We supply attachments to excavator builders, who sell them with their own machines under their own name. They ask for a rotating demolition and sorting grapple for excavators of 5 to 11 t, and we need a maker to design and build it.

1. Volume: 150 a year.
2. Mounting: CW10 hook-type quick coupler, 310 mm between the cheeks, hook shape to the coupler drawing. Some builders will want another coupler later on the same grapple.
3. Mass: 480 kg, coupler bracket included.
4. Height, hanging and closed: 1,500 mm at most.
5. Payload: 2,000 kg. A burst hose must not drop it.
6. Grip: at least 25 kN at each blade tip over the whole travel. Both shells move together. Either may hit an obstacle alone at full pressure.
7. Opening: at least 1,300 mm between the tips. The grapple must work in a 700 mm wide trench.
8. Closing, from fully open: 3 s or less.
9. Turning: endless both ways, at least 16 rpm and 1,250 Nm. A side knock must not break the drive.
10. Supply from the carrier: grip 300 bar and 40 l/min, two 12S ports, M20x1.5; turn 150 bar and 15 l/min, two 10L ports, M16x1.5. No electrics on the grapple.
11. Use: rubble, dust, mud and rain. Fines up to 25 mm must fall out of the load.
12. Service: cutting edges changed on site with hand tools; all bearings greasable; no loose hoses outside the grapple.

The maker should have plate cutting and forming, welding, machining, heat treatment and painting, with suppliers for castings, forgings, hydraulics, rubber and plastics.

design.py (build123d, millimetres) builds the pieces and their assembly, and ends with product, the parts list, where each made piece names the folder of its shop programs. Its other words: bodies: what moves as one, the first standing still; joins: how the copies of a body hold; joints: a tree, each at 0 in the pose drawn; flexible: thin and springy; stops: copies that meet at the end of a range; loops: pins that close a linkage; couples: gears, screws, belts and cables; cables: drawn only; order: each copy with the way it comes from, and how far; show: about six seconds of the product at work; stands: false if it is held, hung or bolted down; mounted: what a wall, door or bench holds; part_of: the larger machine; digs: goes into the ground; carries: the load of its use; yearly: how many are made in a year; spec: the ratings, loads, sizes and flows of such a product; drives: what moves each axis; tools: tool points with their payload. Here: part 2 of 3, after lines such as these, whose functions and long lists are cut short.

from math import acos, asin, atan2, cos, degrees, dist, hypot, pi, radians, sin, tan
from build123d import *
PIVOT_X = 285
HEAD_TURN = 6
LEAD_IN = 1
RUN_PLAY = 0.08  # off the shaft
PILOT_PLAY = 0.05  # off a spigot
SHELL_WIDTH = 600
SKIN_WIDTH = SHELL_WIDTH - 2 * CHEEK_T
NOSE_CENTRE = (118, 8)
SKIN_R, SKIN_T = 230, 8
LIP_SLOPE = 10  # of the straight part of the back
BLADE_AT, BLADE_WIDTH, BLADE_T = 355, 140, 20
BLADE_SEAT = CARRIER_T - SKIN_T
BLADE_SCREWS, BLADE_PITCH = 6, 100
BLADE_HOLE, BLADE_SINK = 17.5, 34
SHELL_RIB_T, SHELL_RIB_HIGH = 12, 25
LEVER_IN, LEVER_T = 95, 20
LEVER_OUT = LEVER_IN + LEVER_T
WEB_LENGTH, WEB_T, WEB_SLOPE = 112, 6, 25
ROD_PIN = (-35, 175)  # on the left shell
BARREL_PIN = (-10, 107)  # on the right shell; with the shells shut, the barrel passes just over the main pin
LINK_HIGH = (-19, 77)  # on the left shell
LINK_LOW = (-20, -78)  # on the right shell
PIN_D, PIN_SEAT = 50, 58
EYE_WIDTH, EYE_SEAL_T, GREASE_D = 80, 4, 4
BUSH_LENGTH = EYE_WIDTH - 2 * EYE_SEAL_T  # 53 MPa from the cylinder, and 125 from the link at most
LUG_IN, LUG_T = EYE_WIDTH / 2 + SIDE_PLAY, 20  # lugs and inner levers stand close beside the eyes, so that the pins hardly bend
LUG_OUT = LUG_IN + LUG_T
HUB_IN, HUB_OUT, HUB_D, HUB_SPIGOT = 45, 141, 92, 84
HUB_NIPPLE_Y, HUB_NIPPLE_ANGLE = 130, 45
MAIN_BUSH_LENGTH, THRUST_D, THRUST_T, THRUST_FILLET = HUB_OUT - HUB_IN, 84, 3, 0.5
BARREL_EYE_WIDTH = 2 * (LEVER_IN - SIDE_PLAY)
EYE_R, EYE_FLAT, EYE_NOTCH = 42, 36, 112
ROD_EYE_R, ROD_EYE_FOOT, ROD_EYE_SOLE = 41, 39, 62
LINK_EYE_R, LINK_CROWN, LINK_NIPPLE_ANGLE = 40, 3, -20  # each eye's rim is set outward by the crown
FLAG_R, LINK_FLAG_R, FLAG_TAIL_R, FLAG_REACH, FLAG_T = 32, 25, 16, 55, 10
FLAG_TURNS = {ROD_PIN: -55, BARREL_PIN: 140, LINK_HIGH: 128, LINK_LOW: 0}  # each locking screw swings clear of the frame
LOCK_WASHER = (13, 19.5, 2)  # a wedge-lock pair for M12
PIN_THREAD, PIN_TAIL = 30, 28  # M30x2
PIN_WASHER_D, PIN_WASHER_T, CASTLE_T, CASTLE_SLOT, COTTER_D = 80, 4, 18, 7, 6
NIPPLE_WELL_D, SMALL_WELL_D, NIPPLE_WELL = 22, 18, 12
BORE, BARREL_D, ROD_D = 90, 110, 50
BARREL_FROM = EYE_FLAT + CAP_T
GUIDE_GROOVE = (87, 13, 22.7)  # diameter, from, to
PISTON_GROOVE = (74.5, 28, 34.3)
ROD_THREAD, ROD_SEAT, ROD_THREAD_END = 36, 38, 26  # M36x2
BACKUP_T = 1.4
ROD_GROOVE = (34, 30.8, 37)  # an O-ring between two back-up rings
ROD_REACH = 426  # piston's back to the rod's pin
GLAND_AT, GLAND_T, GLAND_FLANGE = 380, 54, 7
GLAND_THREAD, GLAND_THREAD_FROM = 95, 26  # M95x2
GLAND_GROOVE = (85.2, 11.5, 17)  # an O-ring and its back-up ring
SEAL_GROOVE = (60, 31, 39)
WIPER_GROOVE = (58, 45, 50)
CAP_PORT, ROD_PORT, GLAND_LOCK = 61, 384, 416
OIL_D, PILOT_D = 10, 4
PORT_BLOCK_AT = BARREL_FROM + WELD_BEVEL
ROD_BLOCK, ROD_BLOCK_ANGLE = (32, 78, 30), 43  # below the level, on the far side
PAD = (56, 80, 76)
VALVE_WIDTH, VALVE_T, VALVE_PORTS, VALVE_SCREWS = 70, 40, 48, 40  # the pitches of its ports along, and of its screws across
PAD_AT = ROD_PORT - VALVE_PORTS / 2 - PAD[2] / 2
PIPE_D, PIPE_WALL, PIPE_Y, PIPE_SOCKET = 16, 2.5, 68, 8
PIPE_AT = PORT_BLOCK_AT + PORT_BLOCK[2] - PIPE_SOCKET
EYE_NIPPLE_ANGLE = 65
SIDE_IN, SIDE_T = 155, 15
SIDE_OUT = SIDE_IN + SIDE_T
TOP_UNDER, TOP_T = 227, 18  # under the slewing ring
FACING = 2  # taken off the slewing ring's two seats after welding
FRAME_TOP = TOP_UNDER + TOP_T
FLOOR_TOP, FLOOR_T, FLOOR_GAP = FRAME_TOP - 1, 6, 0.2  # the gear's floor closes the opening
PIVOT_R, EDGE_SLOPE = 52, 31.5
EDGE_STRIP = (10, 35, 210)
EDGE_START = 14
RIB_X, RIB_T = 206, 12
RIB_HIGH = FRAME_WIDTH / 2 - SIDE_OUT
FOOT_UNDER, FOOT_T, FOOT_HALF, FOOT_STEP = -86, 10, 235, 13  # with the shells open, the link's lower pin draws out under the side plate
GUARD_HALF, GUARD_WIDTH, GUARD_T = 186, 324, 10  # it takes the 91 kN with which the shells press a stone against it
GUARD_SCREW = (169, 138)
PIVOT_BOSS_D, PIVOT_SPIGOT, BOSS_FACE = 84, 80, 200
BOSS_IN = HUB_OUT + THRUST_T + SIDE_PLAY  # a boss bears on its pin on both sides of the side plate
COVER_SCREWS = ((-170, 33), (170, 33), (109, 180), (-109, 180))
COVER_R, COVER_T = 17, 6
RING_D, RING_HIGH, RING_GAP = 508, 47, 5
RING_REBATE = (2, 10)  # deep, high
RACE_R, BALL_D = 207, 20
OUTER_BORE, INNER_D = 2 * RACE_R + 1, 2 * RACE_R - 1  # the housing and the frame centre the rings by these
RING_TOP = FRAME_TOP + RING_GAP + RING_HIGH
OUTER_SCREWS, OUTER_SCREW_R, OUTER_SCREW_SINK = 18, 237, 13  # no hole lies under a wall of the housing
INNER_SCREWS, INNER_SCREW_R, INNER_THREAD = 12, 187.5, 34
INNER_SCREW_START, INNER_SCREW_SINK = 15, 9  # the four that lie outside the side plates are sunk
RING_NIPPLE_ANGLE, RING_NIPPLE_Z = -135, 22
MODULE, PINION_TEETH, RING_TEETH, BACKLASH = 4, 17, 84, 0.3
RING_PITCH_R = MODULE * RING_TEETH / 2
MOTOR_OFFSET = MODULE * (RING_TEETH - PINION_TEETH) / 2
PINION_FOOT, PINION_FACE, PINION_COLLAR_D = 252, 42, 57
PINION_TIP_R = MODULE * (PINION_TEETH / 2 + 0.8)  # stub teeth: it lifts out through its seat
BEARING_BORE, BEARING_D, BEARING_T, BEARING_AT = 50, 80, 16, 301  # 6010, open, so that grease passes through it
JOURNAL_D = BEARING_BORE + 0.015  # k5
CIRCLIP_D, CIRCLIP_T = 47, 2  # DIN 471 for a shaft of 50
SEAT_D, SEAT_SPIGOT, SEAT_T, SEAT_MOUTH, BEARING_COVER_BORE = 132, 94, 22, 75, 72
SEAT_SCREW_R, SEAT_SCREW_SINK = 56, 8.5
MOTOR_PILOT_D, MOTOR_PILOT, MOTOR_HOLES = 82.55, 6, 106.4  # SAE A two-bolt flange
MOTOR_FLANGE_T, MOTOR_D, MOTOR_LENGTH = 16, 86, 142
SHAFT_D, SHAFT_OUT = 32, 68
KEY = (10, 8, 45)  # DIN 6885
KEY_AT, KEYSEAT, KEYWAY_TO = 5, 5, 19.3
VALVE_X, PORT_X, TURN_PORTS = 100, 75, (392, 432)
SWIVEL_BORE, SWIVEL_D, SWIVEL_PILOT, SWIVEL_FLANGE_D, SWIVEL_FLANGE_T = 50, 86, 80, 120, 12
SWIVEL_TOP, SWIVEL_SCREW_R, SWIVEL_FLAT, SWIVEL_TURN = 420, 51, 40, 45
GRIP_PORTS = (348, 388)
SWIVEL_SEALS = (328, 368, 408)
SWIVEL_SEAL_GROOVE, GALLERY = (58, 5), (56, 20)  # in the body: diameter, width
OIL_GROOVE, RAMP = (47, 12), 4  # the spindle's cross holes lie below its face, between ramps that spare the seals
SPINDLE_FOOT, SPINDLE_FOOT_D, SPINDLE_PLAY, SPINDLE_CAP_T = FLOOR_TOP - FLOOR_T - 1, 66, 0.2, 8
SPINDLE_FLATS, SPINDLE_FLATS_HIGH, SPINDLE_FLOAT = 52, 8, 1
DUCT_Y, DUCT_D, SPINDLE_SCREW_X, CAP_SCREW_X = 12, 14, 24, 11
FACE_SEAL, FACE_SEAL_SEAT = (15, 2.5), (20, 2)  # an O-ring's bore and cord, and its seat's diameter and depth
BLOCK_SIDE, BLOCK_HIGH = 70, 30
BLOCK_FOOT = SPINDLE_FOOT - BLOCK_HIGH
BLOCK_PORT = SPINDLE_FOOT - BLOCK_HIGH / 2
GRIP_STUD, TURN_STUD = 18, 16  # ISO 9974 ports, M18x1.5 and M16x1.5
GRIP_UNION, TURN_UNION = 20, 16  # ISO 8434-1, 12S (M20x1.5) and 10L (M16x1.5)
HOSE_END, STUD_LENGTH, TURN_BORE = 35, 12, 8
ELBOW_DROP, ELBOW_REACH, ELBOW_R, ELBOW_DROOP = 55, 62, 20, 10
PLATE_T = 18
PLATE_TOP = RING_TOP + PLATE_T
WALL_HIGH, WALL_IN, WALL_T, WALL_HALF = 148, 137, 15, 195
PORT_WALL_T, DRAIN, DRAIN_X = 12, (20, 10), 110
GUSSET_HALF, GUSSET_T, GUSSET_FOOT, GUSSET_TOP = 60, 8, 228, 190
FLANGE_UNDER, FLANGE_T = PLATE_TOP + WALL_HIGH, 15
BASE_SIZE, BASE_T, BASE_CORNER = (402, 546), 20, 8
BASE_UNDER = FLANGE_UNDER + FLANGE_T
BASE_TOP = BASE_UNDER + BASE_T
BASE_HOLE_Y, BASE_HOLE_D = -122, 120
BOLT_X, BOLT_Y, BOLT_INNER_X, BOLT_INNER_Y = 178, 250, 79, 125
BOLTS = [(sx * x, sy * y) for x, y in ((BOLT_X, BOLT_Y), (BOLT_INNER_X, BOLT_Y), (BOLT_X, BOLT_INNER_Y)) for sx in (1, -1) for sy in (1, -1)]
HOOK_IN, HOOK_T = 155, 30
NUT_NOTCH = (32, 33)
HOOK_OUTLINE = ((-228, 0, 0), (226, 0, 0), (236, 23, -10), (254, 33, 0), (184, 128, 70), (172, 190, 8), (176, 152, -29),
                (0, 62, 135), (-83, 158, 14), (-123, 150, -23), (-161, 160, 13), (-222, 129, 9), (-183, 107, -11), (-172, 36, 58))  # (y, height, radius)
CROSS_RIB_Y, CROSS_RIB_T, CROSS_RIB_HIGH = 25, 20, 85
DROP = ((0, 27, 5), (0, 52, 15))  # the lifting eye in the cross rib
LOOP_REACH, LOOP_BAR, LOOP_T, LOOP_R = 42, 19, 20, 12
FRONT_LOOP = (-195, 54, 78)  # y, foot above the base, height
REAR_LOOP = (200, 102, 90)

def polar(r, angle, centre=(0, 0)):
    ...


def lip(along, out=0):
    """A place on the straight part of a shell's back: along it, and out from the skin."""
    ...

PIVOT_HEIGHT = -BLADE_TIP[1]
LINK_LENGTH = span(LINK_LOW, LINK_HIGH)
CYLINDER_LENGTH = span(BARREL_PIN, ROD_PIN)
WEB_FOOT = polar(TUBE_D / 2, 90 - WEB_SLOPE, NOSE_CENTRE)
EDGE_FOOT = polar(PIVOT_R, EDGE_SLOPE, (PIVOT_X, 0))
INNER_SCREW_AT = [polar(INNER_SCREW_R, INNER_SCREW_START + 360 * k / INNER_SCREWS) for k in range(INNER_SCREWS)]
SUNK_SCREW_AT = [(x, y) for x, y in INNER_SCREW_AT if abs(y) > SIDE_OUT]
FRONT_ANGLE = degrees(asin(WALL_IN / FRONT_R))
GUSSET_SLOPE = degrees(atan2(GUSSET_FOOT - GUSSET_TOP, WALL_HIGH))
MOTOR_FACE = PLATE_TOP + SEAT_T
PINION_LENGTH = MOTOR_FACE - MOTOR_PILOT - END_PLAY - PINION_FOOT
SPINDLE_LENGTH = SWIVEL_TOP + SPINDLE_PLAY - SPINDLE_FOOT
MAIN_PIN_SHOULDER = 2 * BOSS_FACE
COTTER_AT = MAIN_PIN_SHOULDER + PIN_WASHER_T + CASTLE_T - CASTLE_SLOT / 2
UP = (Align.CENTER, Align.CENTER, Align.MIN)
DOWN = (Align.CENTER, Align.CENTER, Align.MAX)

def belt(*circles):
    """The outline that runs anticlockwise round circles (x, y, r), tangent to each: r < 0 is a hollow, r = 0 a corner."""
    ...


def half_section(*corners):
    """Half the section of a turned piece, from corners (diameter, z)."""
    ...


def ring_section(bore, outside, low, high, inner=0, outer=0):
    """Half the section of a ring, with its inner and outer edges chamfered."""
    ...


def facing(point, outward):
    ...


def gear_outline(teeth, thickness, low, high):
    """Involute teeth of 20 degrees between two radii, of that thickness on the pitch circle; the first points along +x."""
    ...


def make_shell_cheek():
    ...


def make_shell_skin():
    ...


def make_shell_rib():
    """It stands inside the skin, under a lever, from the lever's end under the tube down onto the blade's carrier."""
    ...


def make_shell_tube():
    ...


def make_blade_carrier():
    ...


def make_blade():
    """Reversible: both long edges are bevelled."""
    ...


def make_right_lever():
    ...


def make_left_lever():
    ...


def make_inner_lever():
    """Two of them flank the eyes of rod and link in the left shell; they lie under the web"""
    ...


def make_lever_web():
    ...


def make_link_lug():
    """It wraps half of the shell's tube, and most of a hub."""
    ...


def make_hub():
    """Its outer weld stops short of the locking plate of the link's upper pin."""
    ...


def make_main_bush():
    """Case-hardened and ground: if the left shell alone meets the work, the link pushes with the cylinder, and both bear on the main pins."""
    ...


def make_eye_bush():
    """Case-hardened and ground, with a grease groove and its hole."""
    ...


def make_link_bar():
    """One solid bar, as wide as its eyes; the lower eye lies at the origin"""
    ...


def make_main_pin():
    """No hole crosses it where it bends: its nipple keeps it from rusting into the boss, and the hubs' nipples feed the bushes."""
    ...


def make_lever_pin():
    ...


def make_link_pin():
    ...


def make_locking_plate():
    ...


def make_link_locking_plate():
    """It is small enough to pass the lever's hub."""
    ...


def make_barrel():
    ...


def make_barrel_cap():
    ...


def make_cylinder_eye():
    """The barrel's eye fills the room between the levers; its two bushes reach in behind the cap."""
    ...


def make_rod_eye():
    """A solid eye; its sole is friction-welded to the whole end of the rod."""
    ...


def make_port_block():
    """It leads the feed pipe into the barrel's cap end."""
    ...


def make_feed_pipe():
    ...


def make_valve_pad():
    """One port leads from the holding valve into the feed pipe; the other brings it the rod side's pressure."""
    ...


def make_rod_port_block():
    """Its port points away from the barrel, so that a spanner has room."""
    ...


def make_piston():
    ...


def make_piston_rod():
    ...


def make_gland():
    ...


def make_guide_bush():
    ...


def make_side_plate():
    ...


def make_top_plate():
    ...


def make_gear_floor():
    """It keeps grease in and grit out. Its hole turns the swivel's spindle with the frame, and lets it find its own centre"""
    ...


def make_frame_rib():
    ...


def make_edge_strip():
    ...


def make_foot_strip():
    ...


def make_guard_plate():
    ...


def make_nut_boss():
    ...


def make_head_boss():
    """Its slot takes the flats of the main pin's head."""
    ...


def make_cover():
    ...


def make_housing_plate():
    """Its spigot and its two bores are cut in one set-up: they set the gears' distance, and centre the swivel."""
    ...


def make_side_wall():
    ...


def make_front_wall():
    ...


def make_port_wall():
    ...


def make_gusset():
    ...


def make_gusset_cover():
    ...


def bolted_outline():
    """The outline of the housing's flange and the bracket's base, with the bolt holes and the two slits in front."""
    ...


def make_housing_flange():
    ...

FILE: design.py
def make_motor_seat():
    top, floor = PLATE_T + SEAT_T, BEARING_AT - RING_TOP
    step, spigot = top - MOTOR_PILOT - 1, SEAT_SPIGOT - PILOT_PLAY
    with BuildPart() as seat:
        revolve(half_section((SEAT_MOUTH, 0), (spigot - 2, 0), (spigot, LEAD_IN), (spigot, PLATE_T), (SEAT_D, PLATE_T), (SEAT_D, top - LEAD_IN), (SEAT_D - 2, top),
                             (MOTOR_PILOT_D + 2, top), (MOTOR_PILOT_D, top - LEAD_IN), (MOTOR_PILOT_D, step), (BEARING_D, step - 0.8), (BEARING_D, floor), (SEAT_MOUTH, floor)), Axis.Z)
        with Locations((0, 0, top)), GridLocations(0, MOTOR_HOLES, 1, 2):
            Hole(12 / 2, SEAT_T)  # M12
        with Locations((0, 0, top)), PolarLocations(SEAT_SCREW_R, 4, 45):
            CounterBoreHole(9 / 2, 15 / 2, SEAT_SCREW_SINK, SEAT_T)
        with Locations(facing((0, -SEAT_SPIGOT / 2, PLATE_T / 2), (0, -1, 0))):  # grease comes in here, and rises behind the bearing to its cover
            Hole(GREASE_D / 2, SEAT_SPIGOT / 4)
        with Locations((0, -BEARING_D / 2, top)):  # drilled before the bore is turned
            Hole(5 / 2, top - floor - 2)
    return seat.part


def make_bearing_cover():
    with BuildPart() as cover:
        revolve(ring_section(BEARING_COVER_BORE, BEARING_D - 0.2, 0, MOTOR_FACE - MOTOR_PILOT - BEARING_AT - BEARING_T - 0.3, LEAD_IN / 2, LEAD_IN / 2), Axis.Z)
        revolve(ring_section(BEARING_D - 4, BEARING_D, 4, 10), Axis.Z, mode=Mode.SUBTRACT)  # it leads grease to the hole, whichever way the cover lies
        with Locations(facing((BEARING_D / 2, 0, 7), (1, 0, 0))):
            Hole(GREASE_D / 2, BEARING_D / 4)
    return cover.part


def make_pinion():
    pitch, collar = MODULE * PINION_TEETH / 2, BEARING_AT - PINION_FOOT
    root = pitch - 1.25 * MODULE
    with BuildPart() as pinion:
        with BuildSketch() as teeth:
            add(gear_outline(PINION_TEETH, pi * MODULE / 2 - BACKLASH, root, PINION_TIP_R))
            fillet([v for v in teeth.vertices() if hypot(v.X, v.Y) < root + 0.01], 0.45 * MODULE)
        extrude(amount=PINION_FACE)
        revolve(half_section((0, PINION_FACE), (PINION_COLLAR_D, PINION_FACE), (PINION_COLLAR_D, collar), (JOURNAL_D, collar), (JOURNAL_D, PINION_LENGTH - 0.5), (JOURNAL_D - 1, PINION_LENGTH), (0, PINION_LENGTH)), Axis.Z)
        revolve(ring_section(CIRCLIP_D, PINION_COLLAR_D, collar + BEARING_T, collar + BEARING_T + CIRCLIP_T + 0.15), Axis.Z, mode=Mode.SUBTRACT)
        revolve(half_section((0, 0), (SHAFT_D + 2, 0), (SHAFT_D, LEAD_IN), (SHAFT_D, PINION_LENGTH - LEAD_IN), (SHAFT_D + 2, PINION_LENGTH), (0, PINION_LENGTH)), Axis.Z, mode=Mode.SUBTRACT)
        Box(KEYWAY_TO, KEY[0], PINION_LENGTH, align=(Align.MIN, Align.CENTER, Align.MIN), mode=Mode.SUBTRACT)
    return pinion.part


def make_swivel_body():
    """It holds the three seals; its ports open into galleries between them."""
    top, flange, pilot = SWIVEL_TOP - RING_TOP, PLATE_T + SWIVEL_FLANGE_T, SWIVEL_PILOT - PILOT_PLAY
    with BuildPart() as body:
        revolve(half_section((SWIVEL_BORE + 2, 0), (pilot - 2, 0), (pilot, LEAD_IN), (pilot, PLATE_T), (SWIVEL_FLANGE_D, PLATE_T), (SWIVEL_FLANGE_D, flange), (SWIVEL_D, flange),
                             (SWIVEL_D, top - LEAD_IN), (SWIVEL_D - 2, top), (SWIVEL_BORE + 2, top), (SWIVEL_BORE, top - LEAD_IN), (SWIVEL_BORE, 2 * LEAD_IN)), Axis.Z)
        for levels, (d, width) in ((SWIVEL_SEALS, SWIVEL_SEAL_GROOVE), (GRIP_PORTS, GALLERY)):
            for z in levels:
                revolve(ring_section(0, d, z - RING_TOP - width / 2, z - RING_TOP + width / 2), Axis.Z, mode=Mode.SUBTRACT)
        with Locations((0, 0, flange)), PolarLocations(SWIVEL_SCREW_R, 4, 45):
            Hole(9 / 2, SWIVEL_FLANGE_T)
        with Locations(*(facing((0, SWIVEL_D / 2, z - RING_TOP), (0, 1, 0)) for z in GRIP_PORTS)):
            CounterBoreHole(GRIP_STUD / 2, 30 / 2, SWIVEL_D / 2 - SWIVEL_FLAT, SWIVEL_D / 2)
    return body.part


def spindle_section():
    shank, foot = SWIVEL_BORE - RUN_PLAY, RING_TOP - SPINDLE_PLAY - SPINDLE_FOOT
    return half_section((0, 0), (SPINDLE_FOOT_D - 2, 0), (SPINDLE_FOOT_D, LEAD_IN), (SPINDLE_FOOT_D, foot), (shank, foot),
                        (shank, SPINDLE_LENGTH - RAMP), (OIL_GROOVE[0], SPINDLE_LENGTH), (0, SPINDLE_LENGTH))


def oil_groove(port):
    """The corners (diameter, z) of the spindle's groove at a port, from the top down."""
    (d, width), z = OIL_GROOVE, port - SPINDLE_FOOT
    return [(SWIVEL_BORE, z + width / 2 + RAMP), (d, z + width / 2), (d, z - width / 2), (SWIVEL_BORE, z - width / 2 - RAMP)]


def make_swivel_spindle():
    with BuildPart() as spindle:
        revolve(spindle_section(), Axis.Z)
        for port in GRIP_PORTS:
            revolve(half_section(*oil_groove(port)), Axis.Z, mode=Mode.SUBTRACT)
        with GridLocations(0, SPINDLE_FLATS + SPINDLE_FOOT_D / 2, 1, 2):
            Box(SPINDLE_FOOT_D, SPINDLE_FOOT_D / 2, SPINDLE_FLATS_HIGH, align=UP, mode=Mode.SUBTRACT)
        for side, z in zip((-1, 1), GRIP_PORTS):
            with Locations((0, side * DUCT_Y, 0)):
                Hole(DUCT_D / 2, z - SPINDLE_FOOT + DUCT_D / 2)
            with Locations(facing((0, side * OIL_GROOVE[0] / 2, z - SPINDLE_FOOT), (0, side, 0))):
                Hole(OIL_D / 2, OIL_GROOVE[0] / 2 - DUCT_Y)
        with GridLocations(2 * SPINDLE_SCREW_X, 0, 2, 1):
            Hole(10 / 2, 23)  # M10
            Hole(8.5 / 2, 27)
        with Locations((0, 0, SPINDLE_LENGTH)), GridLocations(2 * CAP_SCREW_X, 0, 2, 1):
            Hole(8 / 2, 15)  # M8
            Hole(6.8 / 2, 19)
    return spindle.part


def make_swivel_cap():
    """It rubs on the swivel's body in both directions, so two screws hold it."""
    with BuildPart() as cap:
        revolve(ring_section(0, SPINDLE_FOOT_D, 0, SPINDLE_CAP_T, outer=LEAD_IN), Axis.Z)
        with GridLocations(2 * CAP_SCREW_X, 0, 2, 1):
            Hole(9 / 2)
    return cap.part


def make_connection_block():
    port = BLOCK_PORT - BLOCK_FOOT
    with BuildPart() as block:
        with BuildSketch():
            RectangleRounded(BLOCK_SIDE, BLOCK_SIDE, 5)
        extrude(amount=BLOCK_HIGH)
        with Locations(facing((0, 0, 0), (0, 0, -1))), GridLocations(2 * SPINDLE_SCREW_X, 0, 2, 1):
            CounterBoreHole(11 / 2, 18 / 2, 10)
        with Locations((0, 0, BLOCK_HIGH)), GridLocations(0, 2 * DUCT_Y, 1, 2):
            CounterBoreHole(OIL_D / 2, FACE_SEAL_SEAT[0] / 2, FACE_SEAL_SEAT[1], BLOCK_HIGH - port)
        with Locations(*(facing((0, side * BLOCK_SIDE / 2, port), (0, side, 0)) for side in (1, -1))):
            Hole(GRIP_STUD / 2, 15)
            Hole((GRIP_STUD - 1.5) / 2, BLOCK_SIDE / 2 - DUCT_Y + 5)
    return block.part


# ---------------------------------------------------------------- coupler bracket


def make_bracket_base():
    with BuildPart() as base:
        extrude(bolted_outline(), amount=BASE_T)
        with Locations((0, BASE_HOLE_Y)):
            Hole(BASE_HOLE_D / 2)
    return base.part


def make_bracket_cheek():
    with BuildPart() as cheek:
        extrude(belt(*HOOK_OUTLINE), amount=HOOK_T)
        with BuildSketch():  # pockets that keep the flange's nuts from turning
            with GridLocations(2 * BOLT_INNER_Y, 0, 2, 1):
                RectangleRounded(NUT_NOTCH[0], 2 * NUT_NOTCH[1], 10)
        extrude(amount=HOOK_T, mode=Mode.SUBTRACT)
    return cheek.part


def make_cross_rib():
    with BuildPart() as rib:
        with BuildSketch():
            Rectangle(2 * HOOK_IN, CROSS_RIB_HIGH, align=(Align.CENTER, Align.MIN))
        extrude(amount=CROSS_RIB_T)
        extrude(belt(*DROP), amount=CROSS_RIB_T, mode=Mode.SUBTRACT)
    return rib.part


def loop(height):
    """It bridges a hook's mouth on the outside of the cheek."""
    with BuildPart() as bridge:
        with BuildSketch():
            with Locations((0, height / 2)):
                RectangleRounded(2 * LOOP_REACH, height, LOOP_R)
                RectangleRounded(2 * (LOOP_REACH - LOOP_BAR), height - 2 * LOOP_BAR, LOOP_R / 2, mode=Mode.SUBTRACT)
            Rectangle(LOOP_REACH, height, align=(Align.MAX, Align.MIN), mode=Mode.SUBTRACT)
        extrude(amount=LOOP_T)
    return bridge.part


def make_front_loop():
    return loop(FRONT_LOOP[2])


def make_rear_loop():
    return loop(REAR_LOOP[2])


# ---------------------------------------------------------------- bought parts


def race_section(radius, z):
    return Plane.XZ * Pos(RACE_R, z) * Face(Wire.make_circle(radius))


def make_outer_ring():
    with BuildPart() as ring:
        revolve(ring_section(OUTER_BORE, RING_D, 0, RING_HIGH, LEAD_IN / 2, 1.5), Axis.Z)
        revolve(ring_section(RING_D - 2 * RING_REBATE[0], RING_D, RING_HIGH - RING_REBATE[1], RING_HIGH), Axis.Z, mode=Mode.SUBTRACT)
        revolve(race_section(BALL_D / 2 + 0.05, (RING_HIGH - RING_GAP) / 2), Axis.Z, mode=Mode.SUBTRACT)
        with Locations(facing((0, 0, 0), (0, 0, -1))), PolarLocations(OUTER_SCREW_R, OUTER_SCREWS):
            CounterBoreHole(13.5 / 2, 20 / 2, OUTER_SCREW_SINK)
        with Locations(facing((*polar(RING_D / 2, RING_NIPPLE_ANGLE), RING_NIPPLE_Z), (*polar(1, RING_NIPPLE_ANGLE), 0))):
            CounterBoreHole(10 / 2, SMALL_WELL_D / 2, NIPPLE_WELL, NIPPLE_WELL + 10)
            Hole(GREASE_D / 2, RING_D / 2 - RACE_R)
    return ring.part


def make_inner_ring():
    """With its row of balls, drawn as one bead"""
    with BuildPart() as ring:
        revolve(ring_section(0, INNER_D, 0, RING_HIGH, outer=LEAD_IN / 2), Axis.Z)
        revolve(race_section(BALL_D / 2, (RING_HIGH + RING_GAP) / 2), Axis.Z)
        extrude(Rot(Z=-90 + HEAD_TURN) * gear_outline(RING_TEETH, pi * MODULE / 2, RING_PITCH_R - 0.7 * MODULE, RING_PITCH_R + 1.25 * MODULE), amount=RING_HIGH, dir=(0, 0, 1), mode=Mode.SUBTRACT)
        with Locations(*INNER_SCREW_AT):
            Hole(12 / 2, INNER_THREAD)
    return ring.part


def spool_section(low, play=0):
    """The part of the motor's shaft that runs inside the motor"""
    neck, spool = SHAFT_D + 3 + 2 * play, 42 + 2 * play
    return half_section((0, low), (neck, low), (neck, low + 14 - play), (spool, low + 14 - play), (spool, low + 80 + play), (0, low + 80 + play))


def make_motor():
    """Orbital motor with its cross-port relief valve block."""
    low, high = TURN_PORTS[0] - MOTOR_FACE - 18, TURN_PORTS[1] - MOTOR_FACE + 18
    with BuildPart() as motor:
        extrude(belt((0, -MOTOR_HOLES / 2, 13), (0, 0, MOTOR_D / 2 + 3), (0, MOTOR_HOLES / 2, 13), (0, 0, MOTOR_D / 2 + 3)), amount=MOTOR_FLANGE_T)
        revolve(half_section((0, -MOTOR_PILOT), (MOTOR_PILOT_D - 0.05, -MOTOR_PILOT), (MOTOR_PILOT_D - 0.05, 0), (MOTOR_D - 8, 0), (MOTOR_D - 8, low - 8), (MOTOR_D, low), (MOTOR_D, MOTOR_LENGTH - 12),
                             (MOTOR_D - 6, MOTOR_LENGTH - 6), (30, MOTOR_LENGTH - 6), (30, MOTOR_LENGTH), (0, MOTOR_LENGTH)), Axis.Z)
        with Locations((0, 0, low)):
            Box(VALVE_X, 60, high - low, align=(Align.MIN, Align.CENTER, Align.MIN))
        revolve(spool_section(-MOTOR_PILOT, 0.05), Axis.Z, mode=Mode.SUBTRACT)
        with GridLocations(0, MOTOR_HOLES, 1, 2):
            Hole(13.5 / 2, MOTOR_FLANGE_T)
        with Locations(*(facing((PORT_X, 30, z - MOTOR_FACE), (0, 1, 0)) for z in TURN_PORTS)):
            Hole(TURN_STUD / 2, 16)
    return motor.part


def make_motor_shaft():
    shoulder = SHAFT_OUT - MOTOR_PILOT
    with BuildPart() as shaft:
        revolve(half_section((0, 0), (SHAFT_D - 2, 0), (SHAFT_D - 0.04, 1), (SHAFT_D - 0.04, shoulder), (0, shoulder)), Axis.Z)
        revolve(spool_section(shoulder), Axis.Z)
        with BuildSketch(Plane.YZ.offset(SHAFT_D / 2 - KEYSEAT)):
            with Locations((0, KEY_AT + KEY[2] / 2)):
                SlotOverall(KEY[2], KEY[0] - 0.03, rotation=90)  # P9
        extrude(amount=KEY[1], mode=Mode.SUBTRACT)
    return shaft.part


def make_holding_valve():
    """A flanged body with its cartridge; the oil ways inside aren't drawn"""
    length = PAD[2]
    with BuildPart() as valve:
        Box(VALVE_WIDTH, length, VALVE_T, align=UP)
        with BuildSketch(facing((0, length / 2, VALVE_T / 2), (0, 1, 0))):
            RegularPolygon(24 / 2, 6, major_radius=False)
        extrude(amount=14)
        with Locations(facing((0, length / 2, VALVE_T / 2), (0, 1, 0))):
            Cylinder(16 / 2, 32, align=UP)
        with GridLocations(VALVE_SCREWS, VALVE_PORTS, 2, 2):
            Hole(9 / 2)
        with Locations(facing((0, 0, 0), (0, 0, -1))), GridLocations(0, VALVE_PORTS, 1, 2):
            CounterBoreHole(OIL_D / 2, FACE_SEAL_SEAT[0] / 2, FACE_SEAL_SEAT[1], VALVE_T / 4)
        with Locations(facing((VALVE_WIDTH / 2, 0, VALVE_T / 2), (1, 0, 0))):
            Hole(GRIP_STUD / 2, 16)
    return valve.part


def make_key():
    with BuildPart() as key:
        with BuildSketch(Plane.YZ):
            SlotOverall(KEY[2], KEY[0], rotation=90)
        extrude(amount=KEY[1])
    return key.part


def make_ring(bore, outside, high):
    """A washer, a seal or a bearing's ring: cams, cones, slits and balls aren't drawn"""
    with BuildPart() as ring:
        revolve(ring_section(bore, outside, 0, high), Axis.Z)
    return ring.part


def make_lip_seal(d, low, high, lips):
    """It fills a groove of diameter d from low to high; its lip stands out to the diameter lips."""
    heel = d + 0.45 * (lips - d)
    with BuildPart() as seal:
        revolve(half_section((d, low + 0.05), (heel, low + 0.05), (lips, low + 0.3 * (high - low)), (lips, low + 0.7 * (high - low)), (heel, high - 0.05), (d, high - 0.05)), Axis.Z)
    return seal.part


def make_circlip():
    with BuildPart() as clip:
        revolve(ring_section(CIRCLIP_D, PINION_COLLAR_D, 0, CIRCLIP_T), Axis.Z)
        Box(PINION_COLLAR_D, 5, CIRCLIP_T, align=(Align.MIN, Align.CENTER, Align.MIN), mode=Mode.SUBTRACT)
    return clip.part


def make_o_ring(bore, cord):
    with BuildPart() as ring:
        Torus((bore + cord) / 2, cord / 2)
    return ring.part


def shank_section(d, length):
    return half_section((0, 0), (d, 0), (d, 0.6 - length), (d - 1.2, -length), (0, -length))


def hexagon(flats, z=0):
    return Face(Wire.make_polygon([(*polar(flats / 2 / cos(pi / 6), 60 * k), z) for k in range(6)]))


def chamfered_hex_section(flats, high):
    edge = 0.062 * flats
    return half_section((0, 0), (flats, 0), (1.16 * flats, edge), (1.16 * flats, high - edge), (flats, high), (0, high))


def make_cap_screw(d, length):
    head, key = {8: (13, 6), 10: (16, 8), 12: (18, 10)}[d]
    with BuildPart() as screw:
        revolve(half_section((0, 0), (head, 0), (head, 0.9 * d), (head - 0.18 * d, d), (0, d)), Axis.Z)
        revolve(shank_section(d, length), Axis.Z)
        extrude(hexagon(key, 0.45 * d), amount=d, mode=Mode.SUBTRACT)
    return screw.part


def make_hex_bolt(d, length):
    flats, high = {12: (18, 7.5), 20: (30, 12.5)}[d]
    with BuildPart() as bolt:
        extrude(hexagon(flats), amount=high)
        revolve(chamfered_hex_section(flats, high), Axis.Z, mode=Mode.INTERSECT)
        revolve(shank_section(d, length), Axis.Z)
    return bolt.part


def make_button_screw(length):
    with BuildPart() as screw:
        revolve(half_section((0, 0), (17.5, 0), (17.5, 0.8), (15.9, 2.2), (12, 4.3), (7, 5.5), (0, 5.5)), Axis.Z)
        revolve(shank_section(10, length), Axis.Z)
        extrude(hexagon(6, 2.2), amount=4, mode=Mode.SUBTRACT)
    return screw.part


def make_blade_screw(length):
    with BuildPart() as screw:
        revolve(half_section((0, 0), (BLADE_SINK, 0), (16, (16 - BLADE_SINK) / 2), (16, 1.2 - length), (13.6, -length), (0, -length)), Axis.Z)
        extrude(hexagon(10, -7), amount=8, mode=Mode.SUBTRACT)
    return screw.part


def make_set_screw(d, length):
    with BuildPart() as screw:
        revolve(shank_section(d, length), Axis.Z)
        extrude(hexagon(d / 2, -0.39 * length), amount=length, mode=Mode.SUBTRACT)
    return screw.part


def make_nut(d, high, collar=0):
    flats = 1.5 * d
    with BuildPart() as nut:
        extrude(hexagon(flats), amount=high)
        revolve(chamfered_hex_section(flats, high), Axis.Z, mode=Mode.INTERSECT)
        if collar:
            revolve(half_section((0, high), (1.41 * d, high), (1.2 * d, high + collar), (0, high + collar)), Axis.Z)
        Hole(d / 2)
    return nut.part

def make_castle_nut():
    with BuildPart() as nut:
        extrude(hexagon(46), amount=CASTLE_T - CASTLE_SLOT)
        Cylinder(42 / 2, CASTLE_T, align=UP)
        Hole(PIN_THREAD / 2)
        with Locations((0, 0, CASTLE_T)), PolarLocations(0, 3, 0, 180):
            Box(50, CASTLE_SLOT, CASTLE_SLOT, align=DOWN, mode=Mode.SUBTRACT)
    return nut.part


def make_grease_nipple():
    with BuildPart() as nipple:
        extrude(hexagon(11), amount=4)
        revolve(half_section((0, -5.5), (10, -5.5), (10, 0), (6, 0), (6, 5), (4.5, 6.5), (6.5, 8), (6.5, 9.5), (4, 11), (0, 11)), Axis.Z)
    return nipple.part


def make_hose_fitting(thread, length, flats, bore):
    """The end of a hose or tube, with its union nut on a sealed adapter; the thread points to -z. Drawn as one piece"""
    with BuildPart() as fitting:
        extrude(hexagon(flats), amount=8)
        revolve(half_section((0, -length), (thread - 2, -length), (thread, 1 - length), (thread, 0), (flats - 3, 0), (flats - 3, HOSE_END - 2), (flats - 6, HOSE_END), (0, HOSE_END)), Axis.Z)
        Hole(bore / 2)
    return fitting.part


def make_hose_elbow():
    """A swept hose end that leaves toward +x; it is aimed, and then held by its union nut on a sealed adapter. Drawn as one piece"""
    rise, neck, ferrule = ELBOW_DROP - ELBOW_R, 14, 23
    with BuildPart() as elbow:
        extrude(hexagon(24), amount=8)
        extrude(hexagon(24, 12), amount=17)
        revolve(half_section((0, -STUD_LENGTH), (GRIP_STUD - 2, -STUD_LENGTH), (GRIP_STUD, 1 - STUD_LENGTH), (GRIP_STUD, 0), (GRIP_UNION, 0), (GRIP_UNION, 12), (neck, 12), (neck, rise), (0, rise)), Axis.Z)
        Hole(OIL_D / 2)
        with BuildSketch(Plane.XY.offset(rise)):
            Circle(neck / 2)
            Circle(OIL_D / 2, mode=Mode.SUBTRACT)
        revolve(axis=Axis((ELBOW_R, 0, rise), (0, 1, 0)), revolution_arc=90)
        with BuildSketch(facing((ELBOW_R, 0, ELBOW_DROP), (1, 0, 0))):
            Circle(ferrule / 2)
            Circle(OIL_D / 2, mode=Mode.SUBTRACT)
        extrude(amount=ELBOW_REACH - ELBOW_R)
    return elbow.part


# ---------------------------------------------------------------- places

FRAME = Pos(0, 0, PIVOT_HEIGHT)
HEAD = FRAME * Rot(Z=HEAD_TURN)
RIGHT = FRAME * Pos(PIVOT_X, 0, 0)
LEFT = FRAME * Rot(Z=180) * Pos(PIVOT_X, 0, 0)
SHELLS = (RIGHT, LEFT)
HALF_TURNS = (Rot(Z=0), Rot(Z=180))
FLIP = Rot(X=180)


def upright(y, point=(0, 0), turn=0):
    """A plate stood on edge: its first face at y, its thickness toward -y."""
    return Pos(point[0], y, point[1]) * Rot(X=90) * Rot(Z=turn)


def sideways(side, y, point=(0, 0), turn=0, inward=False):
    """A round piece on a cross axis, on that side: it starts at y and points outward, or inward."""
    return upright(side * y, point, turn) * (FLIP if (side > 0) != inward else Pos())


def radial(r, z, angle=0):
    """On a round piece's outside, pointing out."""
    return Rot(Z=angle) * Pos(r, 0, z) * Rot(Y=90)


def aimed(origin, stud, hose):
    """A hose's elbow in a port: the way out of the port, and the way the hose leaves."""
    return Plane(origin=origin, x_dir=hose, z_dir=stud).location


def in_frame(shell, point):
    """Where a shell's pin stands, as x and height."""
    return (PIVOT_X + point[0] if shell is RIGHT else -PIVOT_X - point[0]), point[1]


def bearing_of(a, b):
    return degrees(atan2(b[1] - a[1], b[0] - a[0]))


LIP = Pos(lip(BLADE_AT)[0], 0, lip(BLADE_AT)[1]) * Rot(Y=90 + LIP_SLOPE)
BLADE_SCREW_Y = [BLADE_PITCH * (k - (BLADE_SCREWS - 1) / 2) for k in range(BLADE_SCREWS)]
HUBS = [shell * sideways(side, HUB_IN, turn=HUB_NIPPLE_ANGLE) for shell in SHELLS for side in (-1, 1)]
BARREL_AT, ROD_AT, LOW_AT, HIGH_AT = in_frame(RIGHT, BARREL_PIN), in_frame(LEFT, ROD_PIN), in_frame(RIGHT, LINK_LOW), in_frame(LEFT, LINK_HIGH)
CYLINDER = FRAME * Pos(BARREL_AT[0], 0, BARREL_AT[1]) * Rot(Y=90 - bearing_of(BARREL_AT, ROD_AT))
ROD = CYLINDER * Pos(Z=CYLINDER_LENGTH - ROD_REACH)
GLAND = CYLINDER * Pos(Z=GLAND_AT)
BARREL_EYE = CYLINDER * upright(BARREL_EYE_WIDTH / 2, turn=-90)
ROD_EYE = ROD * sideways(1, -EYE_WIDTH / 2, (0, ROD_REACH), 90)
NEAR_FLANK = CYLINDER * Rot(Z=180)
VALVE = NEAR_FLANK * Pos(0, PAD[1], PAD_AT + PAD[2] / 2) * Rot(X=-90)
ROD_BLOCK_AT = CYLINDER * Pos(Z=ROD_PORT - ROD_BLOCK[2] / 2) * Rot(Z=ROD_BLOCK_ANGLE)
LINK = FRAME * upright(EYE_WIDTH / 2, LOW_AT, bearing_of(LOW_AT, HIGH_AT))
# Each eye as (place, width), turned so that +x points to its nipple, but for the link's lower eye, which is greased through its pin.
EYES = [(LINK, EYE_WIDTH), (LINK * Pos(X=LINK_LENGTH) * Rot(Z=LINK_NIPPLE_ANGLE), EYE_WIDTH),
        (BARREL_EYE * Rot(Z=EYE_NIPPLE_ANGLE), BARREL_EYE_WIDTH), (ROD_EYE * Rot(Z=EYE_NIPPLE_ANGLE), EYE_WIDTH)]
FLAGS = [FRAME * sideways(-1, LEVER_OUT, in_frame(shell, pin), FLAG_TURNS[pin] if shell is RIGHT else 180 - FLAG_TURNS[pin]) for shell, pin in ((RIGHT, BARREL_PIN), (LEFT, ROD_PIN), (LEFT, LINK_HIGH))]
LINK_FLAG = FRAME * sideways(-1, LUG_OUT, LOW_AT, FLAG_TURNS[LINK_LOW])
MAIN_PINS = [FRAME * sideways(-1, BOSS_FACE, (x, 0), inward=True) for x in (PIVOT_X, -PIVOT_X)]
SIDES = [FRAME * turn for turn in HALF_TURNS]
EDGE_MID = polar(EDGE_START, 90 + EDGE_SLOPE, polar(EDGE_STRIP[0] / 2, EDGE_SLOPE, EDGE_FOOT))
COVER_SEATS = [side * upright(-SIDE_OUT - COVER_T, point) for side in SIDES for point in COVER_SCREWS]
MOTOR = HEAD * Pos(0, -MOTOR_OFFSET, 0)
PINION = MOTOR * Rot(Z=-90)
SWIVEL = HEAD * Rot(Z=SWIVEL_TURN)
LOCK_SEATS = [*(place * Pos(FLAG_REACH, 0, FLAG_T) for place in (*FLAGS, LINK_FLAG)), *(MOTOR * turn * Pos(0, MOTOR_HOLES / 2, MOTOR_FACE + MOTOR_FLANGE_T) for turn in HALF_TURNS)]
FLANKS = [HEAD * turn for turn in HALF_TURNS]
GUSSET_MID = polar(GUSSET_T, 180 + GUSSET_SLOPE, ((GUSSET_FOOT + GUSSET_TOP) / 2, PLATE_TOP + WALL_HIGH / 2 + 1))
ACROSS = Rot(Z=90) * Rot(X=90)  # a plate stood on edge along y, its thickness toward +x
SWIVEL_UNIONS = [SWIVEL * sideways(1, SWIVEL_FLAT, (0, z)) for z in GRIP_PORTS]
GRIP_ENDS = [*(FRAME * aimed((0, side * BLOCK_SIDE / 2, BLOCK_PORT), (0, side, 0), (cos(radians(ELBOW_DROOP)), 0, -sin(radians(ELBOW_DROOP)))) for side in (-1, 1)),
             VALVE * aimed((VALVE_WIDTH / 2, 0, VALVE_T / 2), (1, 0, 0), (0, 1, 0)), ROD_BLOCK_AT * aimed((0, ROD_BLOCK[1], ROD_BLOCK[2] / 2), (0, 1, 0), (0, 0, -1))]
STRAIGHT_MOUTH, BENT_MOUTH = Pos(Z=HOSE_END), Pos(ELBOW_REACH, 0, ELBOW_DROP) * Rot(Y=90)
TURN_ENDS = [MOTOR * sideways(1, 30, (PORT_X, z)) for z in TURN_PORTS]
GRIP_BULKHEADS = [HEAD * sideways(1, WALL_HALF - PORT_WALL_T, (-PORT_X, z), inward=True) for z in GRIP_PORTS]
TURN_BULKHEADS = [HEAD * sideways(1, WALL_HALF - PORT_WALL_T, (PORT_X, z), inward=True) for z in TURN_PORTS]
NIPPLES = [*(hub * radial(HUB_D / 2, HUB_NIPPLE_Y - HUB_IN) for hub in HUBS), LINK * Pos(X=LINK_LENGTH + LINK_CROWN) * radial(LINK_EYE_R, EYE_WIDTH / 2, LINK_NIPPLE_ANGLE),
           LINK_FLAG * Pos(Z=FLAG_T - NIPPLE_WELL), *(eye * radial(r, width / 2) for (eye, width), r in zip(EYES[2:], (EYE_R, ROD_EYE_R))), *(pin * Pos(Z=NIPPLE_WELL) * FLIP for pin in MAIN_PINS),
           HEAD * radial(RING_D / 2 - NIPPLE_WELL, FRAME_TOP + RING_GAP + RING_NIPPLE_Z, RING_NIPPLE_ANGLE), *(HEAD * radial(RING_D / 2, RING_TOP + PLATE_T / 2, angle) for angle in (90, -90))]

if __name__ == "__main__":
    shell_cheek, shell_skin, shell_tube, blade_carrier, blade = make_shell_cheek(), make_shell_skin(), make_shell_tube(), make_blade_carrier(), make_blade()
    right_lever, left_lever, lever_web, hub, main_bush, eye_bush = make_right_lever(), make_left_lever(), make_lever_web(), make_hub(), make_main_bush(), make_eye_bush()
    shell_rib, inner_lever, link_lug, lever_pin, locking_plate, lock_washer = make_shell_rib(), make_inner_lever(), make_link_lug(), make_lever_pin(), make_locking_plate(), make_ring(*LOCK_WASHER)
    main_pin, side_plate, frame_rib, edge_strip = make_main_pin(), make_side_plate(), make_frame_rib(), make_edge_strip()
    foot_strip, head_boss, nut_boss, cover, side_wall, gusset = make_foot_strip(), make_head_boss(), make_nut_boss(), make_cover(), make_side_wall(), make_gusset()
    gusset_cover, bracket_cheek, front_loop, rear_loop = make_gusset_cover(), make_bracket_cheek(), make_front_loop(), make_rear_loop()
    blade_screw, blade_nut, flange_bolt, flange_nut = make_blade_screw(60), make_nut(16, 14, 5), make_hex_bolt(20, 60), make_nut(20, 17, 5)
    outer_screw, inner_screw, motor_screw, swivel_screw, block_screw = make_cap_screw(12, 50), make_cap_screw(12, 40), make_cap_screw(12, 35), make_cap_screw(8, 30), make_cap_screw(10, 40)
    cover_screw, cover_washer, guard_screw = make_cap_screw(10, 20), make_ring(10.5, 20, 2), make_button_screw(20)
    flag_screw, seat_screw, valve_screw, cap_screw, nipple = make_hex_bolt(12, 30), make_cap_screw(8, 30), make_cap_screw(8, 55), make_cap_screw(8, 20), make_grease_nipple()
    pin_washer, castle_nut, spring_pin = make_ring(PIN_THREAD + 1, PIN_WASHER_D, PIN_WASHER_T), make_castle_nut(), make_ring(3.6, COTTER_D, 50)
    swivel_seal, eye_seal = make_lip_seal(SWIVEL_SEAL_GROOVE[0], 0, SWIVEL_SEAL_GROOVE[1], SWIVEL_BORE - 1.2), make_lip_seal(PIN_SEAT + 0.2, 0, EYE_SEAL_T, PIN_D - 1.2)
    face_o_ring, piston_backup = make_o_ring(*FACE_SEAL), make_ring(ROD_GROOVE[0], ROD_SEAT, BACKUP_T)
    grip_end, grip_union, turn_end = make_hose_elbow(), make_hose_fitting(GRIP_STUD, STUD_LENGTH, 24, OIL_D), make_hose_fitting(TURN_STUD, STUD_LENGTH, 22, TURN_BORE)
    grip_port, turn_port, grip_nut, turn_nut = make_hose_fitting(GRIP_UNION, 36, 27, OIL_D), make_hose_fitting(TURN_UNION, 34, 22, TURN_BORE), make_nut(GRIP_UNION, 10), make_nut(TURN_UNION, 8)

    assembly = Compound(children=[
        HEAD * Pos(Z=BASE_UNDER) * make_bracket_base(),  # Bracket base-1
        *[HEAD * Pos(x, 0, BASE_TOP) * ACROSS * bracket_cheek for x in (HOOK_IN, -HOOK_IN - HOOK_T)],  # Bracket cheek
        HEAD * upright(CROSS_RIB_Y + CROSS_RIB_T, (0, BASE_TOP)) * make_cross_rib(),  # Cross rib-1
        *[flank * upright(way * FRONT_LOOP[0] + LOOP_T / 2, (HOOK_IN + HOOK_T, BASE_TOP + FRONT_LOOP[1])) * front_loop for flank, way in zip(FLANKS, (1, -1))],  # Front loop
        *[flank * upright(way * REAR_LOOP[0] + LOOP_T / 2, (HOOK_IN + HOOK_T, BASE_TOP + REAR_LOOP[1])) * rear_loop for flank, way in zip(FLANKS, (1, -1))],  # Rear loop
        *[HEAD * Pos(x, y, FLANGE_UNDER) * FLIP * flange_bolt for x, y in BOLTS],  # Flange bolt
        *[HEAD * Pos(x, y, BASE_TOP) * flange_nut for x, y in BOLTS],  # Flange nut
        HEAD * Pos(Z=FLANGE_UNDER) * make_housing_flange(),  # Housing flange-1
        HEAD * Pos(Z=RING_TOP) * make_housing_plate(),  # Housing plate-1
        *[flank * Pos(WALL_IN, 0, PLATE_TOP) * ACROSS * side_wall for flank in FLANKS],  # Side wall
        HEAD * Pos(Z=PLATE_TOP) * Rot(Z=-90 - FRONT_ANGLE) * make_front_wall(),  # Front wall-1
        HEAD * upright(WALL_HALF, (0, PLATE_TOP)) * make_port_wall(),  # Port wall-1
        *[flank * upright(y, (0, PLATE_TOP)) * gusset for flank in FLANKS for y in (GUSSET_T - GUSSET_HALF, GUSSET_HALF)],  # Gusset
        *[flank * Pos(GUSSET_MID[0], 0, GUSSET_MID[1]) * Rot(Y=90 - GUSSET_SLOPE) * gusset_cover for flank in FLANKS],  # Gusset cover
        MOTOR * Pos(Z=RING_TOP) * make_motor_seat(),  # Motor seat-1
        *[MOTOR * Rot(Z=45 + 90 * k) * Pos(SEAT_SCREW_R, 0, MOTOR_FACE - SEAT_SCREW_SINK) * seat_screw for k in range(4)],  # Seat screw
        MOTOR * Pos(Z=BEARING_AT) * make_ring(BEARING_D - 14.9, BEARING_D, BEARING_T),  # Pinion bearing outer-1
        MOTOR * Pos(Z=BEARING_AT) * make_ring(BEARING_BORE, BEARING_BORE + 15, BEARING_T),  # Pinion bearing inner-1
        MOTOR * Pos(Z=BEARING_AT + BEARING_T) * make_circlip(),  # Circlip-1
        MOTOR * Pos(Z=BEARING_AT + BEARING_T) * make_bearing_cover(),  # Bearing cover-1
        PINION * Pos(Z=PINION_FOOT) * make_pinion(),  # Pinion-1
        MOTOR * Pos(Z=MOTOR_FACE) * make_motor(),  # Motor-1
        PINION * Pos(Z=MOTOR_FACE - SHAFT_OUT) * make_motor_shaft(),  # Motor shaft-1
        PINION * Pos(SHAFT_D / 2 - KEYSEAT, 0, MOTOR_FACE - SHAFT_OUT + KEY_AT + KEY[2] / 2) * make_key(),  # Key-1
        *[place * Pos(Z=LOCK_WASHER[2]) * motor_screw for place in LOCK_SEATS[4:]],  # Motor screw
        SWIVEL * Pos(Z=RING_TOP) * make_swivel_body(),  # Swivel body-1
        *[SWIVEL * Rot(Z=45 + 90 * k) * Pos(SWIVEL_SCREW_R, 0, PLATE_TOP + SWIVEL_FLANGE_T) * swivel_screw for k in range(4)],  # Swivel screw
        FRAME * Pos(Z=SPINDLE_FOOT) * make_swivel_spindle(),  # Swivel spindle-1
        *[SWIVEL * Pos(Z=z - SWIVEL_SEAL_GROOVE[1] / 2) * swivel_seal for z in SWIVEL_SEALS],  # Swivel seal
        FRAME * Pos(Z=FLOOR_TOP - 0.5) * make_ring(SPINDLE_FOOT_D - 1, SPINDLE_FOOT_D + 11, 9),  # Floor seal-1
        FRAME * Pos(Z=SPINDLE_FOOT + SPINDLE_LENGTH) * make_swivel_cap(),  # Swivel cap-1
        *[side * Pos(CAP_SCREW_X, 0, SPINDLE_FOOT + SPINDLE_LENGTH + SPINDLE_CAP_T) * cap_screw for side in SIDES],  # Swivel cap screw
        FRAME * Pos(Z=BLOCK_FOOT) * make_connection_block(),  # Connection block-1
        *[side * Pos(0, DUCT_Y, SPINDLE_FOOT - FACE_SEAL_SEAT[1] / 2) * face_o_ring for side in SIDES],  # Block O ring
        *[side * Pos(SPINDLE_SCREW_X, 0, BLOCK_FOOT + 10) * FLIP * block_screw for side in SIDES],  # Block screw
        *[place * grip_end for place in GRIP_ENDS],  # Grip hose end
        *[place * grip_union for place in SWIVEL_UNIONS],  # Grip tube union
        *[place * turn_end for place in TURN_ENDS],  # Turn hose end
        *[place * grip_port for place in GRIP_BULKHEADS],  # Grip port
        *[place * turn_port for place in TURN_BULKHEADS],  # Turn port
        *[place * Pos(Z=-PORT_WALL_T) * FLIP * grip_nut for place in GRIP_BULKHEADS],  # Grip port nut
        *[place * Pos(Z=-PORT_WALL_T) * FLIP * turn_nut for place in TURN_BULKHEADS],  # Turn port nut
        HEAD * Pos(Z=FRAME_TOP + RING_GAP) * make_outer_ring(),  # Slewing ring outer-1
        FRAME * Pos(Z=FRAME_TOP) * make_inner_ring(),  # Slewing ring inner-1
        FRAME * Pos(Z=FRAME_TOP + FACING) * make_ring(INNER_D, INNER_D + 12, RING_GAP - FACING),  # Ring seal-1
        *[HEAD * Rot(Z=360 * k / OUTER_SCREWS) * Pos(OUTER_SCREW_R, 0, FRAME_TOP + RING_GAP + OUTER_SCREW_SINK) * FLIP * outer_screw for k in range(OUTER_SCREWS)],  # Outer ring screw
        *[FRAME * Pos(*at, TOP_UNDER + INNER_SCREW_SINK * (at in SUNK_SCREW_AT)) * FLIP * inner_screw for at in INNER_SCREW_AT],  # Inner ring screw
        FRAME * Pos(Z=TOP_UNDER) * make_top_plate(),  # Top plate-1
        *[side * upright(-SIDE_IN) * side_plate for side in SIDES],  # Side plate
        *[side * Pos(x, -SIDE_OUT - RIB_HIGH / 2, FOOT_UNDER + FOOT_T) * frame_rib for side in SIDES for x in (RIB_X, -RIB_X)],  # Frame rib
        *[side * Pos(way * EDGE_MID[0], -SIDE_IN - EDGE_STRIP[1] / 2, EDGE_MID[1]) * Rot(Y=-way * EDGE_SLOPE) * edge_strip for side in SIDES for way in (1, -1)],  # Edge strip
        *[side * foot_strip for side in reversed(SIDES)],  # Foot strip
        *[FRAME * sideways(-1, BOSS_IN, (x, 0)) * head_boss for x in (PIVOT_X, -PIVOT_X)],  # Head boss
        *[FRAME * sideways(1, BOSS_IN, (x, 0)) * nut_boss for x in (PIVOT_X, -PIVOT_X)],  # Nut boss
        FRAME * Pos(Z=FLOOR_TOP - FLOOR_T) * make_gear_floor(),  # Gear floor-1
        *[side * upright(-SIDE_OUT) * cover for side in SIDES],  # Cover
        *[place * cover_washer for place in COVER_SEATS],  # Cover washer
        *[place * Pos(Z=2) * cover_screw for place in COVER_SEATS],  # Cover screw
        FRAME * make_guard_plate(),  # Guard plate-1
        *[side * Pos(way * GUARD_SCREW[0], GUARD_SCREW[1], FOOT_UNDER - GUARD_T) * FLIP * guard_screw for side in SIDES for way in (1, -1)],  # Guard screw
        *[place * main_pin for place in MAIN_PINS],  # Main pin
        *[place * Pos(Z=MAIN_PIN_SHOULDER) * pin_washer for place in MAIN_PINS],  # Pin washer
        *[place * Pos(Z=MAIN_PIN_SHOULDER + PIN_WASHER_T) * castle_nut for place in MAIN_PINS],  # Castle nut
        *[place * radial(-25, COTTER_AT) * spring_pin for place in MAIN_PINS],  # Spring pin
        *[shell * upright(y) * shell_cheek for shell in SHELLS for y in (-SKIN_WIDTH / 2, SHELL_WIDTH / 2)],  # Shell cheek
        *[shell * upright(0) * shell_skin for shell in SHELLS],  # Shell skin
        *[shell * upright(0, NOSE_CENTRE, -45) * shell_tube for shell in SHELLS],  # Shell tube
        *[shell * upright(side * (LEVER_IN + LEVER_T / 2) + SHELL_RIB_T / 2) * shell_rib for shell in SHELLS for side in (-1, 1)],  # Shell rib
        *[shell * LIP * Pos(Z=-SKIN_T) * blade_carrier for shell in SHELLS],  # Blade carrier
        *[shell * LIP * Pos(Z=BLADE_SEAT) * blade for shell in SHELLS],  # Blade
        *[shell * LIP * Pos(0, y, BLADE_SEAT + BLADE_T) * blade_screw for shell in SHELLS for y in BLADE_SCREW_Y],  # Blade screw
        *[shell * LIP * Pos(0, y, -SKIN_T) * FLIP * blade_nut for shell in SHELLS for y in BLADE_SCREW_Y],  # Blade nut
        *[RIGHT * upright(y) * right_lever for y in (-LEVER_IN, LEVER_OUT)],  # Right lever
        *[LEFT * upright(y) * left_lever for y in (-LEVER_IN, LEVER_OUT)],  # Left lever
        *[shell * Pos(WEB_FOOT[0], 0, WEB_FOOT[1]) * Rot(Y=WEB_SLOPE) * lever_web for shell in SHELLS],  # Lever web
        *[RIGHT * upright(y) * link_lug for y in (-LUG_IN, LUG_OUT)],  # Link lug
        *[LEFT * upright(y) * inner_lever for y in (-LUG_IN, LUG_OUT)],  # Inner lever
        *[place * hub for place in HUBS],  # Hub
        *[place * Pos(Z=HUB_OUT + THRUST_T - HUB_IN) * FLIP * main_bush for place in HUBS],  # Main bush
        LINK * make_link_bar(),  # Link bar-1
        *[eye * Pos(Z=z) * eye_bush for eye, width in EYES for z in sorted({EYE_SEAL_T, width - EYE_SEAL_T - BUSH_LENGTH})],  # Eye bush
        *[eye * Pos(Z=z) * eye_seal for eye, width in EYES for z in (0, width - EYE_SEAL_T)],  # Eye seal
        LINK_FLAG * Pos(Z=FLAG_T) * FLIP * make_link_pin(),  # Link pin-1
        LINK_FLAG * make_link_locking_plate(),  # Link locking plate-1
        *[place * Pos(Z=FLAG_T) * FLIP * lever_pin for place in FLAGS],  # Lever pin
        *[place * locking_plate for place in FLAGS],  # Locking plate
        *[place * lock_washer for place in LOCK_SEATS],  # Lock washer
        *[place * Pos(Z=LOCK_WASHER[2]) * flag_screw for place in LOCK_SEATS[:4]],  # Locking screw
        CYLINDER * Pos(Z=BARREL_FROM) * make_barrel(),  # Barrel-1
        CYLINDER * Pos(Z=EYE_FLAT) * make_barrel_cap(),  # Barrel cap-1
        BARREL_EYE * make_cylinder_eye(),  # Cylinder eye-1
        NEAR_FLANK * Pos(Z=PORT_BLOCK_AT) * make_port_block(),  # Port block-1
        NEAR_FLANK * Pos(0, PIPE_Y, PIPE_AT) * make_feed_pipe(),  # Feed pipe-1
        NEAR_FLANK * Pos(Z=PAD_AT) * make_valve_pad(),  # Valve pad-1
        ROD_BLOCK_AT * make_rod_port_block(),  # Rod port block-1
        VALVE * make_holding_valve(),  # Holding valve-1
        *[VALVE * Pos(0, side * VALVE_PORTS / 2, FACE_SEAL_SEAT[1] / 2) * face_o_ring for side in (1, -1)],  # Valve O ring
        *[VALVE * Pos(a * VALVE_SCREWS / 2, b * VALVE_PORTS / 2, VALVE_T) * valve_screw for a in (1, -1) for b in (1, -1)],  # Valve screw
        GLAND * make_gland(),  # Gland-1
        GLAND * make_guide_bush(),  # Guide bush-1
        GLAND * Pos(Z=(sum(GLAND_GROOVE[1:]) - BACKUP_T) / 2) * make_o_ring(85, 3),  # Gland O ring-1
        GLAND * Pos(Z=GLAND_GROOVE[2] - BACKUP_T) * make_ring(GLAND_GROOVE[0], BORE, BACKUP_T),  # Gland backup ring-1
        GLAND * make_lip_seal(*SEAL_GROOVE, ROD_D - 1.4),  # Rod seal-1
        GLAND * make_lip_seal(*WIPER_GROOVE, ROD_D - 1.2),  # Wiper-1
        CYLINDER * radial(GLAND_THREAD / 2 + 8, GLAND_LOCK, 180) * make_set_screw(6, 8),  # Gland set screw-1
        ROD * make_piston_rod(),  # Piston rod-1
        ROD_EYE * make_rod_eye(),  # Rod eye-1
        ROD * make_piston(),  # Piston-1
        ROD * Pos(Z=GUIDE_GROOVE[1] + 0.1) * make_ring(GUIDE_GROOVE[0], BORE - 0.04, 9.5),  # Guide ring-1
        ROD * make_lip_seal(*PISTON_GROOVE, BORE + 2),  # Piston seal-1
        ROD * Pos(Z=sum(ROD_GROOVE[1:]) / 2) * make_o_ring(34, 2.5),  # Piston O ring-1
        *[ROD * Pos(Z=z) * piston_backup for z in (ROD_GROOVE[1], ROD_GROOVE[2] - BACKUP_T)],  # Piston backup ring
        ROD * radial(ROD_THREAD / 2 + 20, sum(GUIDE_GROOVE[1:]) / 2) * make_set_screw(8, 20),  # Piston set screw-1
        *[place * nipple for place in NIPPLES],  # Grease nipple
    ])


# ---------------------------------------------------------------- product

RED, PALE, BROWN = "#9a2334 paint", "#cfd2d0 paint", "#5c4641 paint"
S355, WEAR, CRMO, C45, BRONZE = "structural steel S355", "wear steel 450 HB", "alloy steel 42CrMo4", "steel C45", "phosphor bronze"
CASE = "case-hardening steel 16MnCr5"
S690, CRNIMO = "structural steel S690", "alloy steel 30CrNiMo8"
X, Y, Z = (1, 0, 0), (0, 1, 0), (0, 0, 1)


def made(material, finish, *names, **more):
    return {name: {"folder": name.lower().replace(" ", "_"), "material": material, "finish": finish, **more} for name in names}


def thread(male, d, pitch, start, end):
    return {"male": male, "d": d, "pitch": pitch, "from": list(start), "to": list(end)}


def rubber(name):
    return {"bought": name, "material": "rubber NBR", "finish": "black rubber"}


def fitting(name, d, length):
    return {"bought": name, "material": "steel", "finish": "zinc steel", "threads": [thread(True, d, 1.5, (0, 0, 0), (0, 0, -length))]}


def lock_nut(d, pitch, high, finish):
    return {"bought": f"full-height lock nut ISO 7040 M{d}, class 10", "material": "steel", "finish": finish, "threads": [thread(False, d, pitch, (0, 0, 0), (0, 0, high))]}


def copies(name, *numbers):
    return [f"{name}-{k}" for k in numbers]


def run_of(name, last, first=1):
    return copies(name, *range(first, last + 1))


def point(place, x=0, y=0, z=0):
    return list((place * Pos(x, y, z)).position)


def way(place, direction=Z, sign=1):
    return [sign * (b - a) for a, b in zip(point(place), point(place, *direction))]


def put(names, direction=None, travel=60, **more):
    step = {"put": [names] if isinstance(names, str) else names, **more}
    return {**step, "from": list(direction), "travel": travel} if direction else step


def stretched(name):
    """A seal is stretched or folded into its groove; "opened" is the nearest word"""
    return put(name, in_place="opened")


def nipple_in(k):
    return put(f"Grease nipple-{k}", way(NIPPLES[k - 1]), 8)


def welds(first, *others):
    return [[first, other, "weld"] for other in others]


def shell_body(k):
    """The copies of the right (1) or left (2) shell that both have."""
    pair = (2 * k - 1, 2 * k)
    return [*(f"{name}-{k}" for name in ("Shell tube", "Shell skin", "Blade carrier", "Blade", "Lever web")), *run_of("Blade screw", 6 * k, 6 * k - 5), *run_of("Blade nut", 6 * k, 6 * k - 5),
            *(name for kind in ("Shell cheek", "Shell rib", "Hub", "Main bush", "Grease nipple") for name in copies(kind, *pair))]

def shell_welds(k, lever_name, inner_name):
    joins = [*welds(f"Shell skin-{k}", f"Shell tube-{k}", f"Blade carrier-{k}")]
    for side in (1, 2):
        n = 2 * k - 2 + side
        for name in ("Shell cheek", "Shell rib"):
            joins += welds(f"{name}-{n}", f"Shell tube-{k}", f"Shell skin-{k}", f"Blade carrier-{k}")
        joins += welds(f"{lever_name}-{side}", f"Shell tube-{k}", f"Shell skin-{k}", f"Shell rib-{n}", f"Lever web-{k}", f"Hub-{n}")
        joins += welds(f"{inner_name}-{side}", f"Shell tube-{k}", f"Hub-{n}")
        joins += [[f"Main bush-{n}", f"Hub-{n}", "press"]]
    return joins
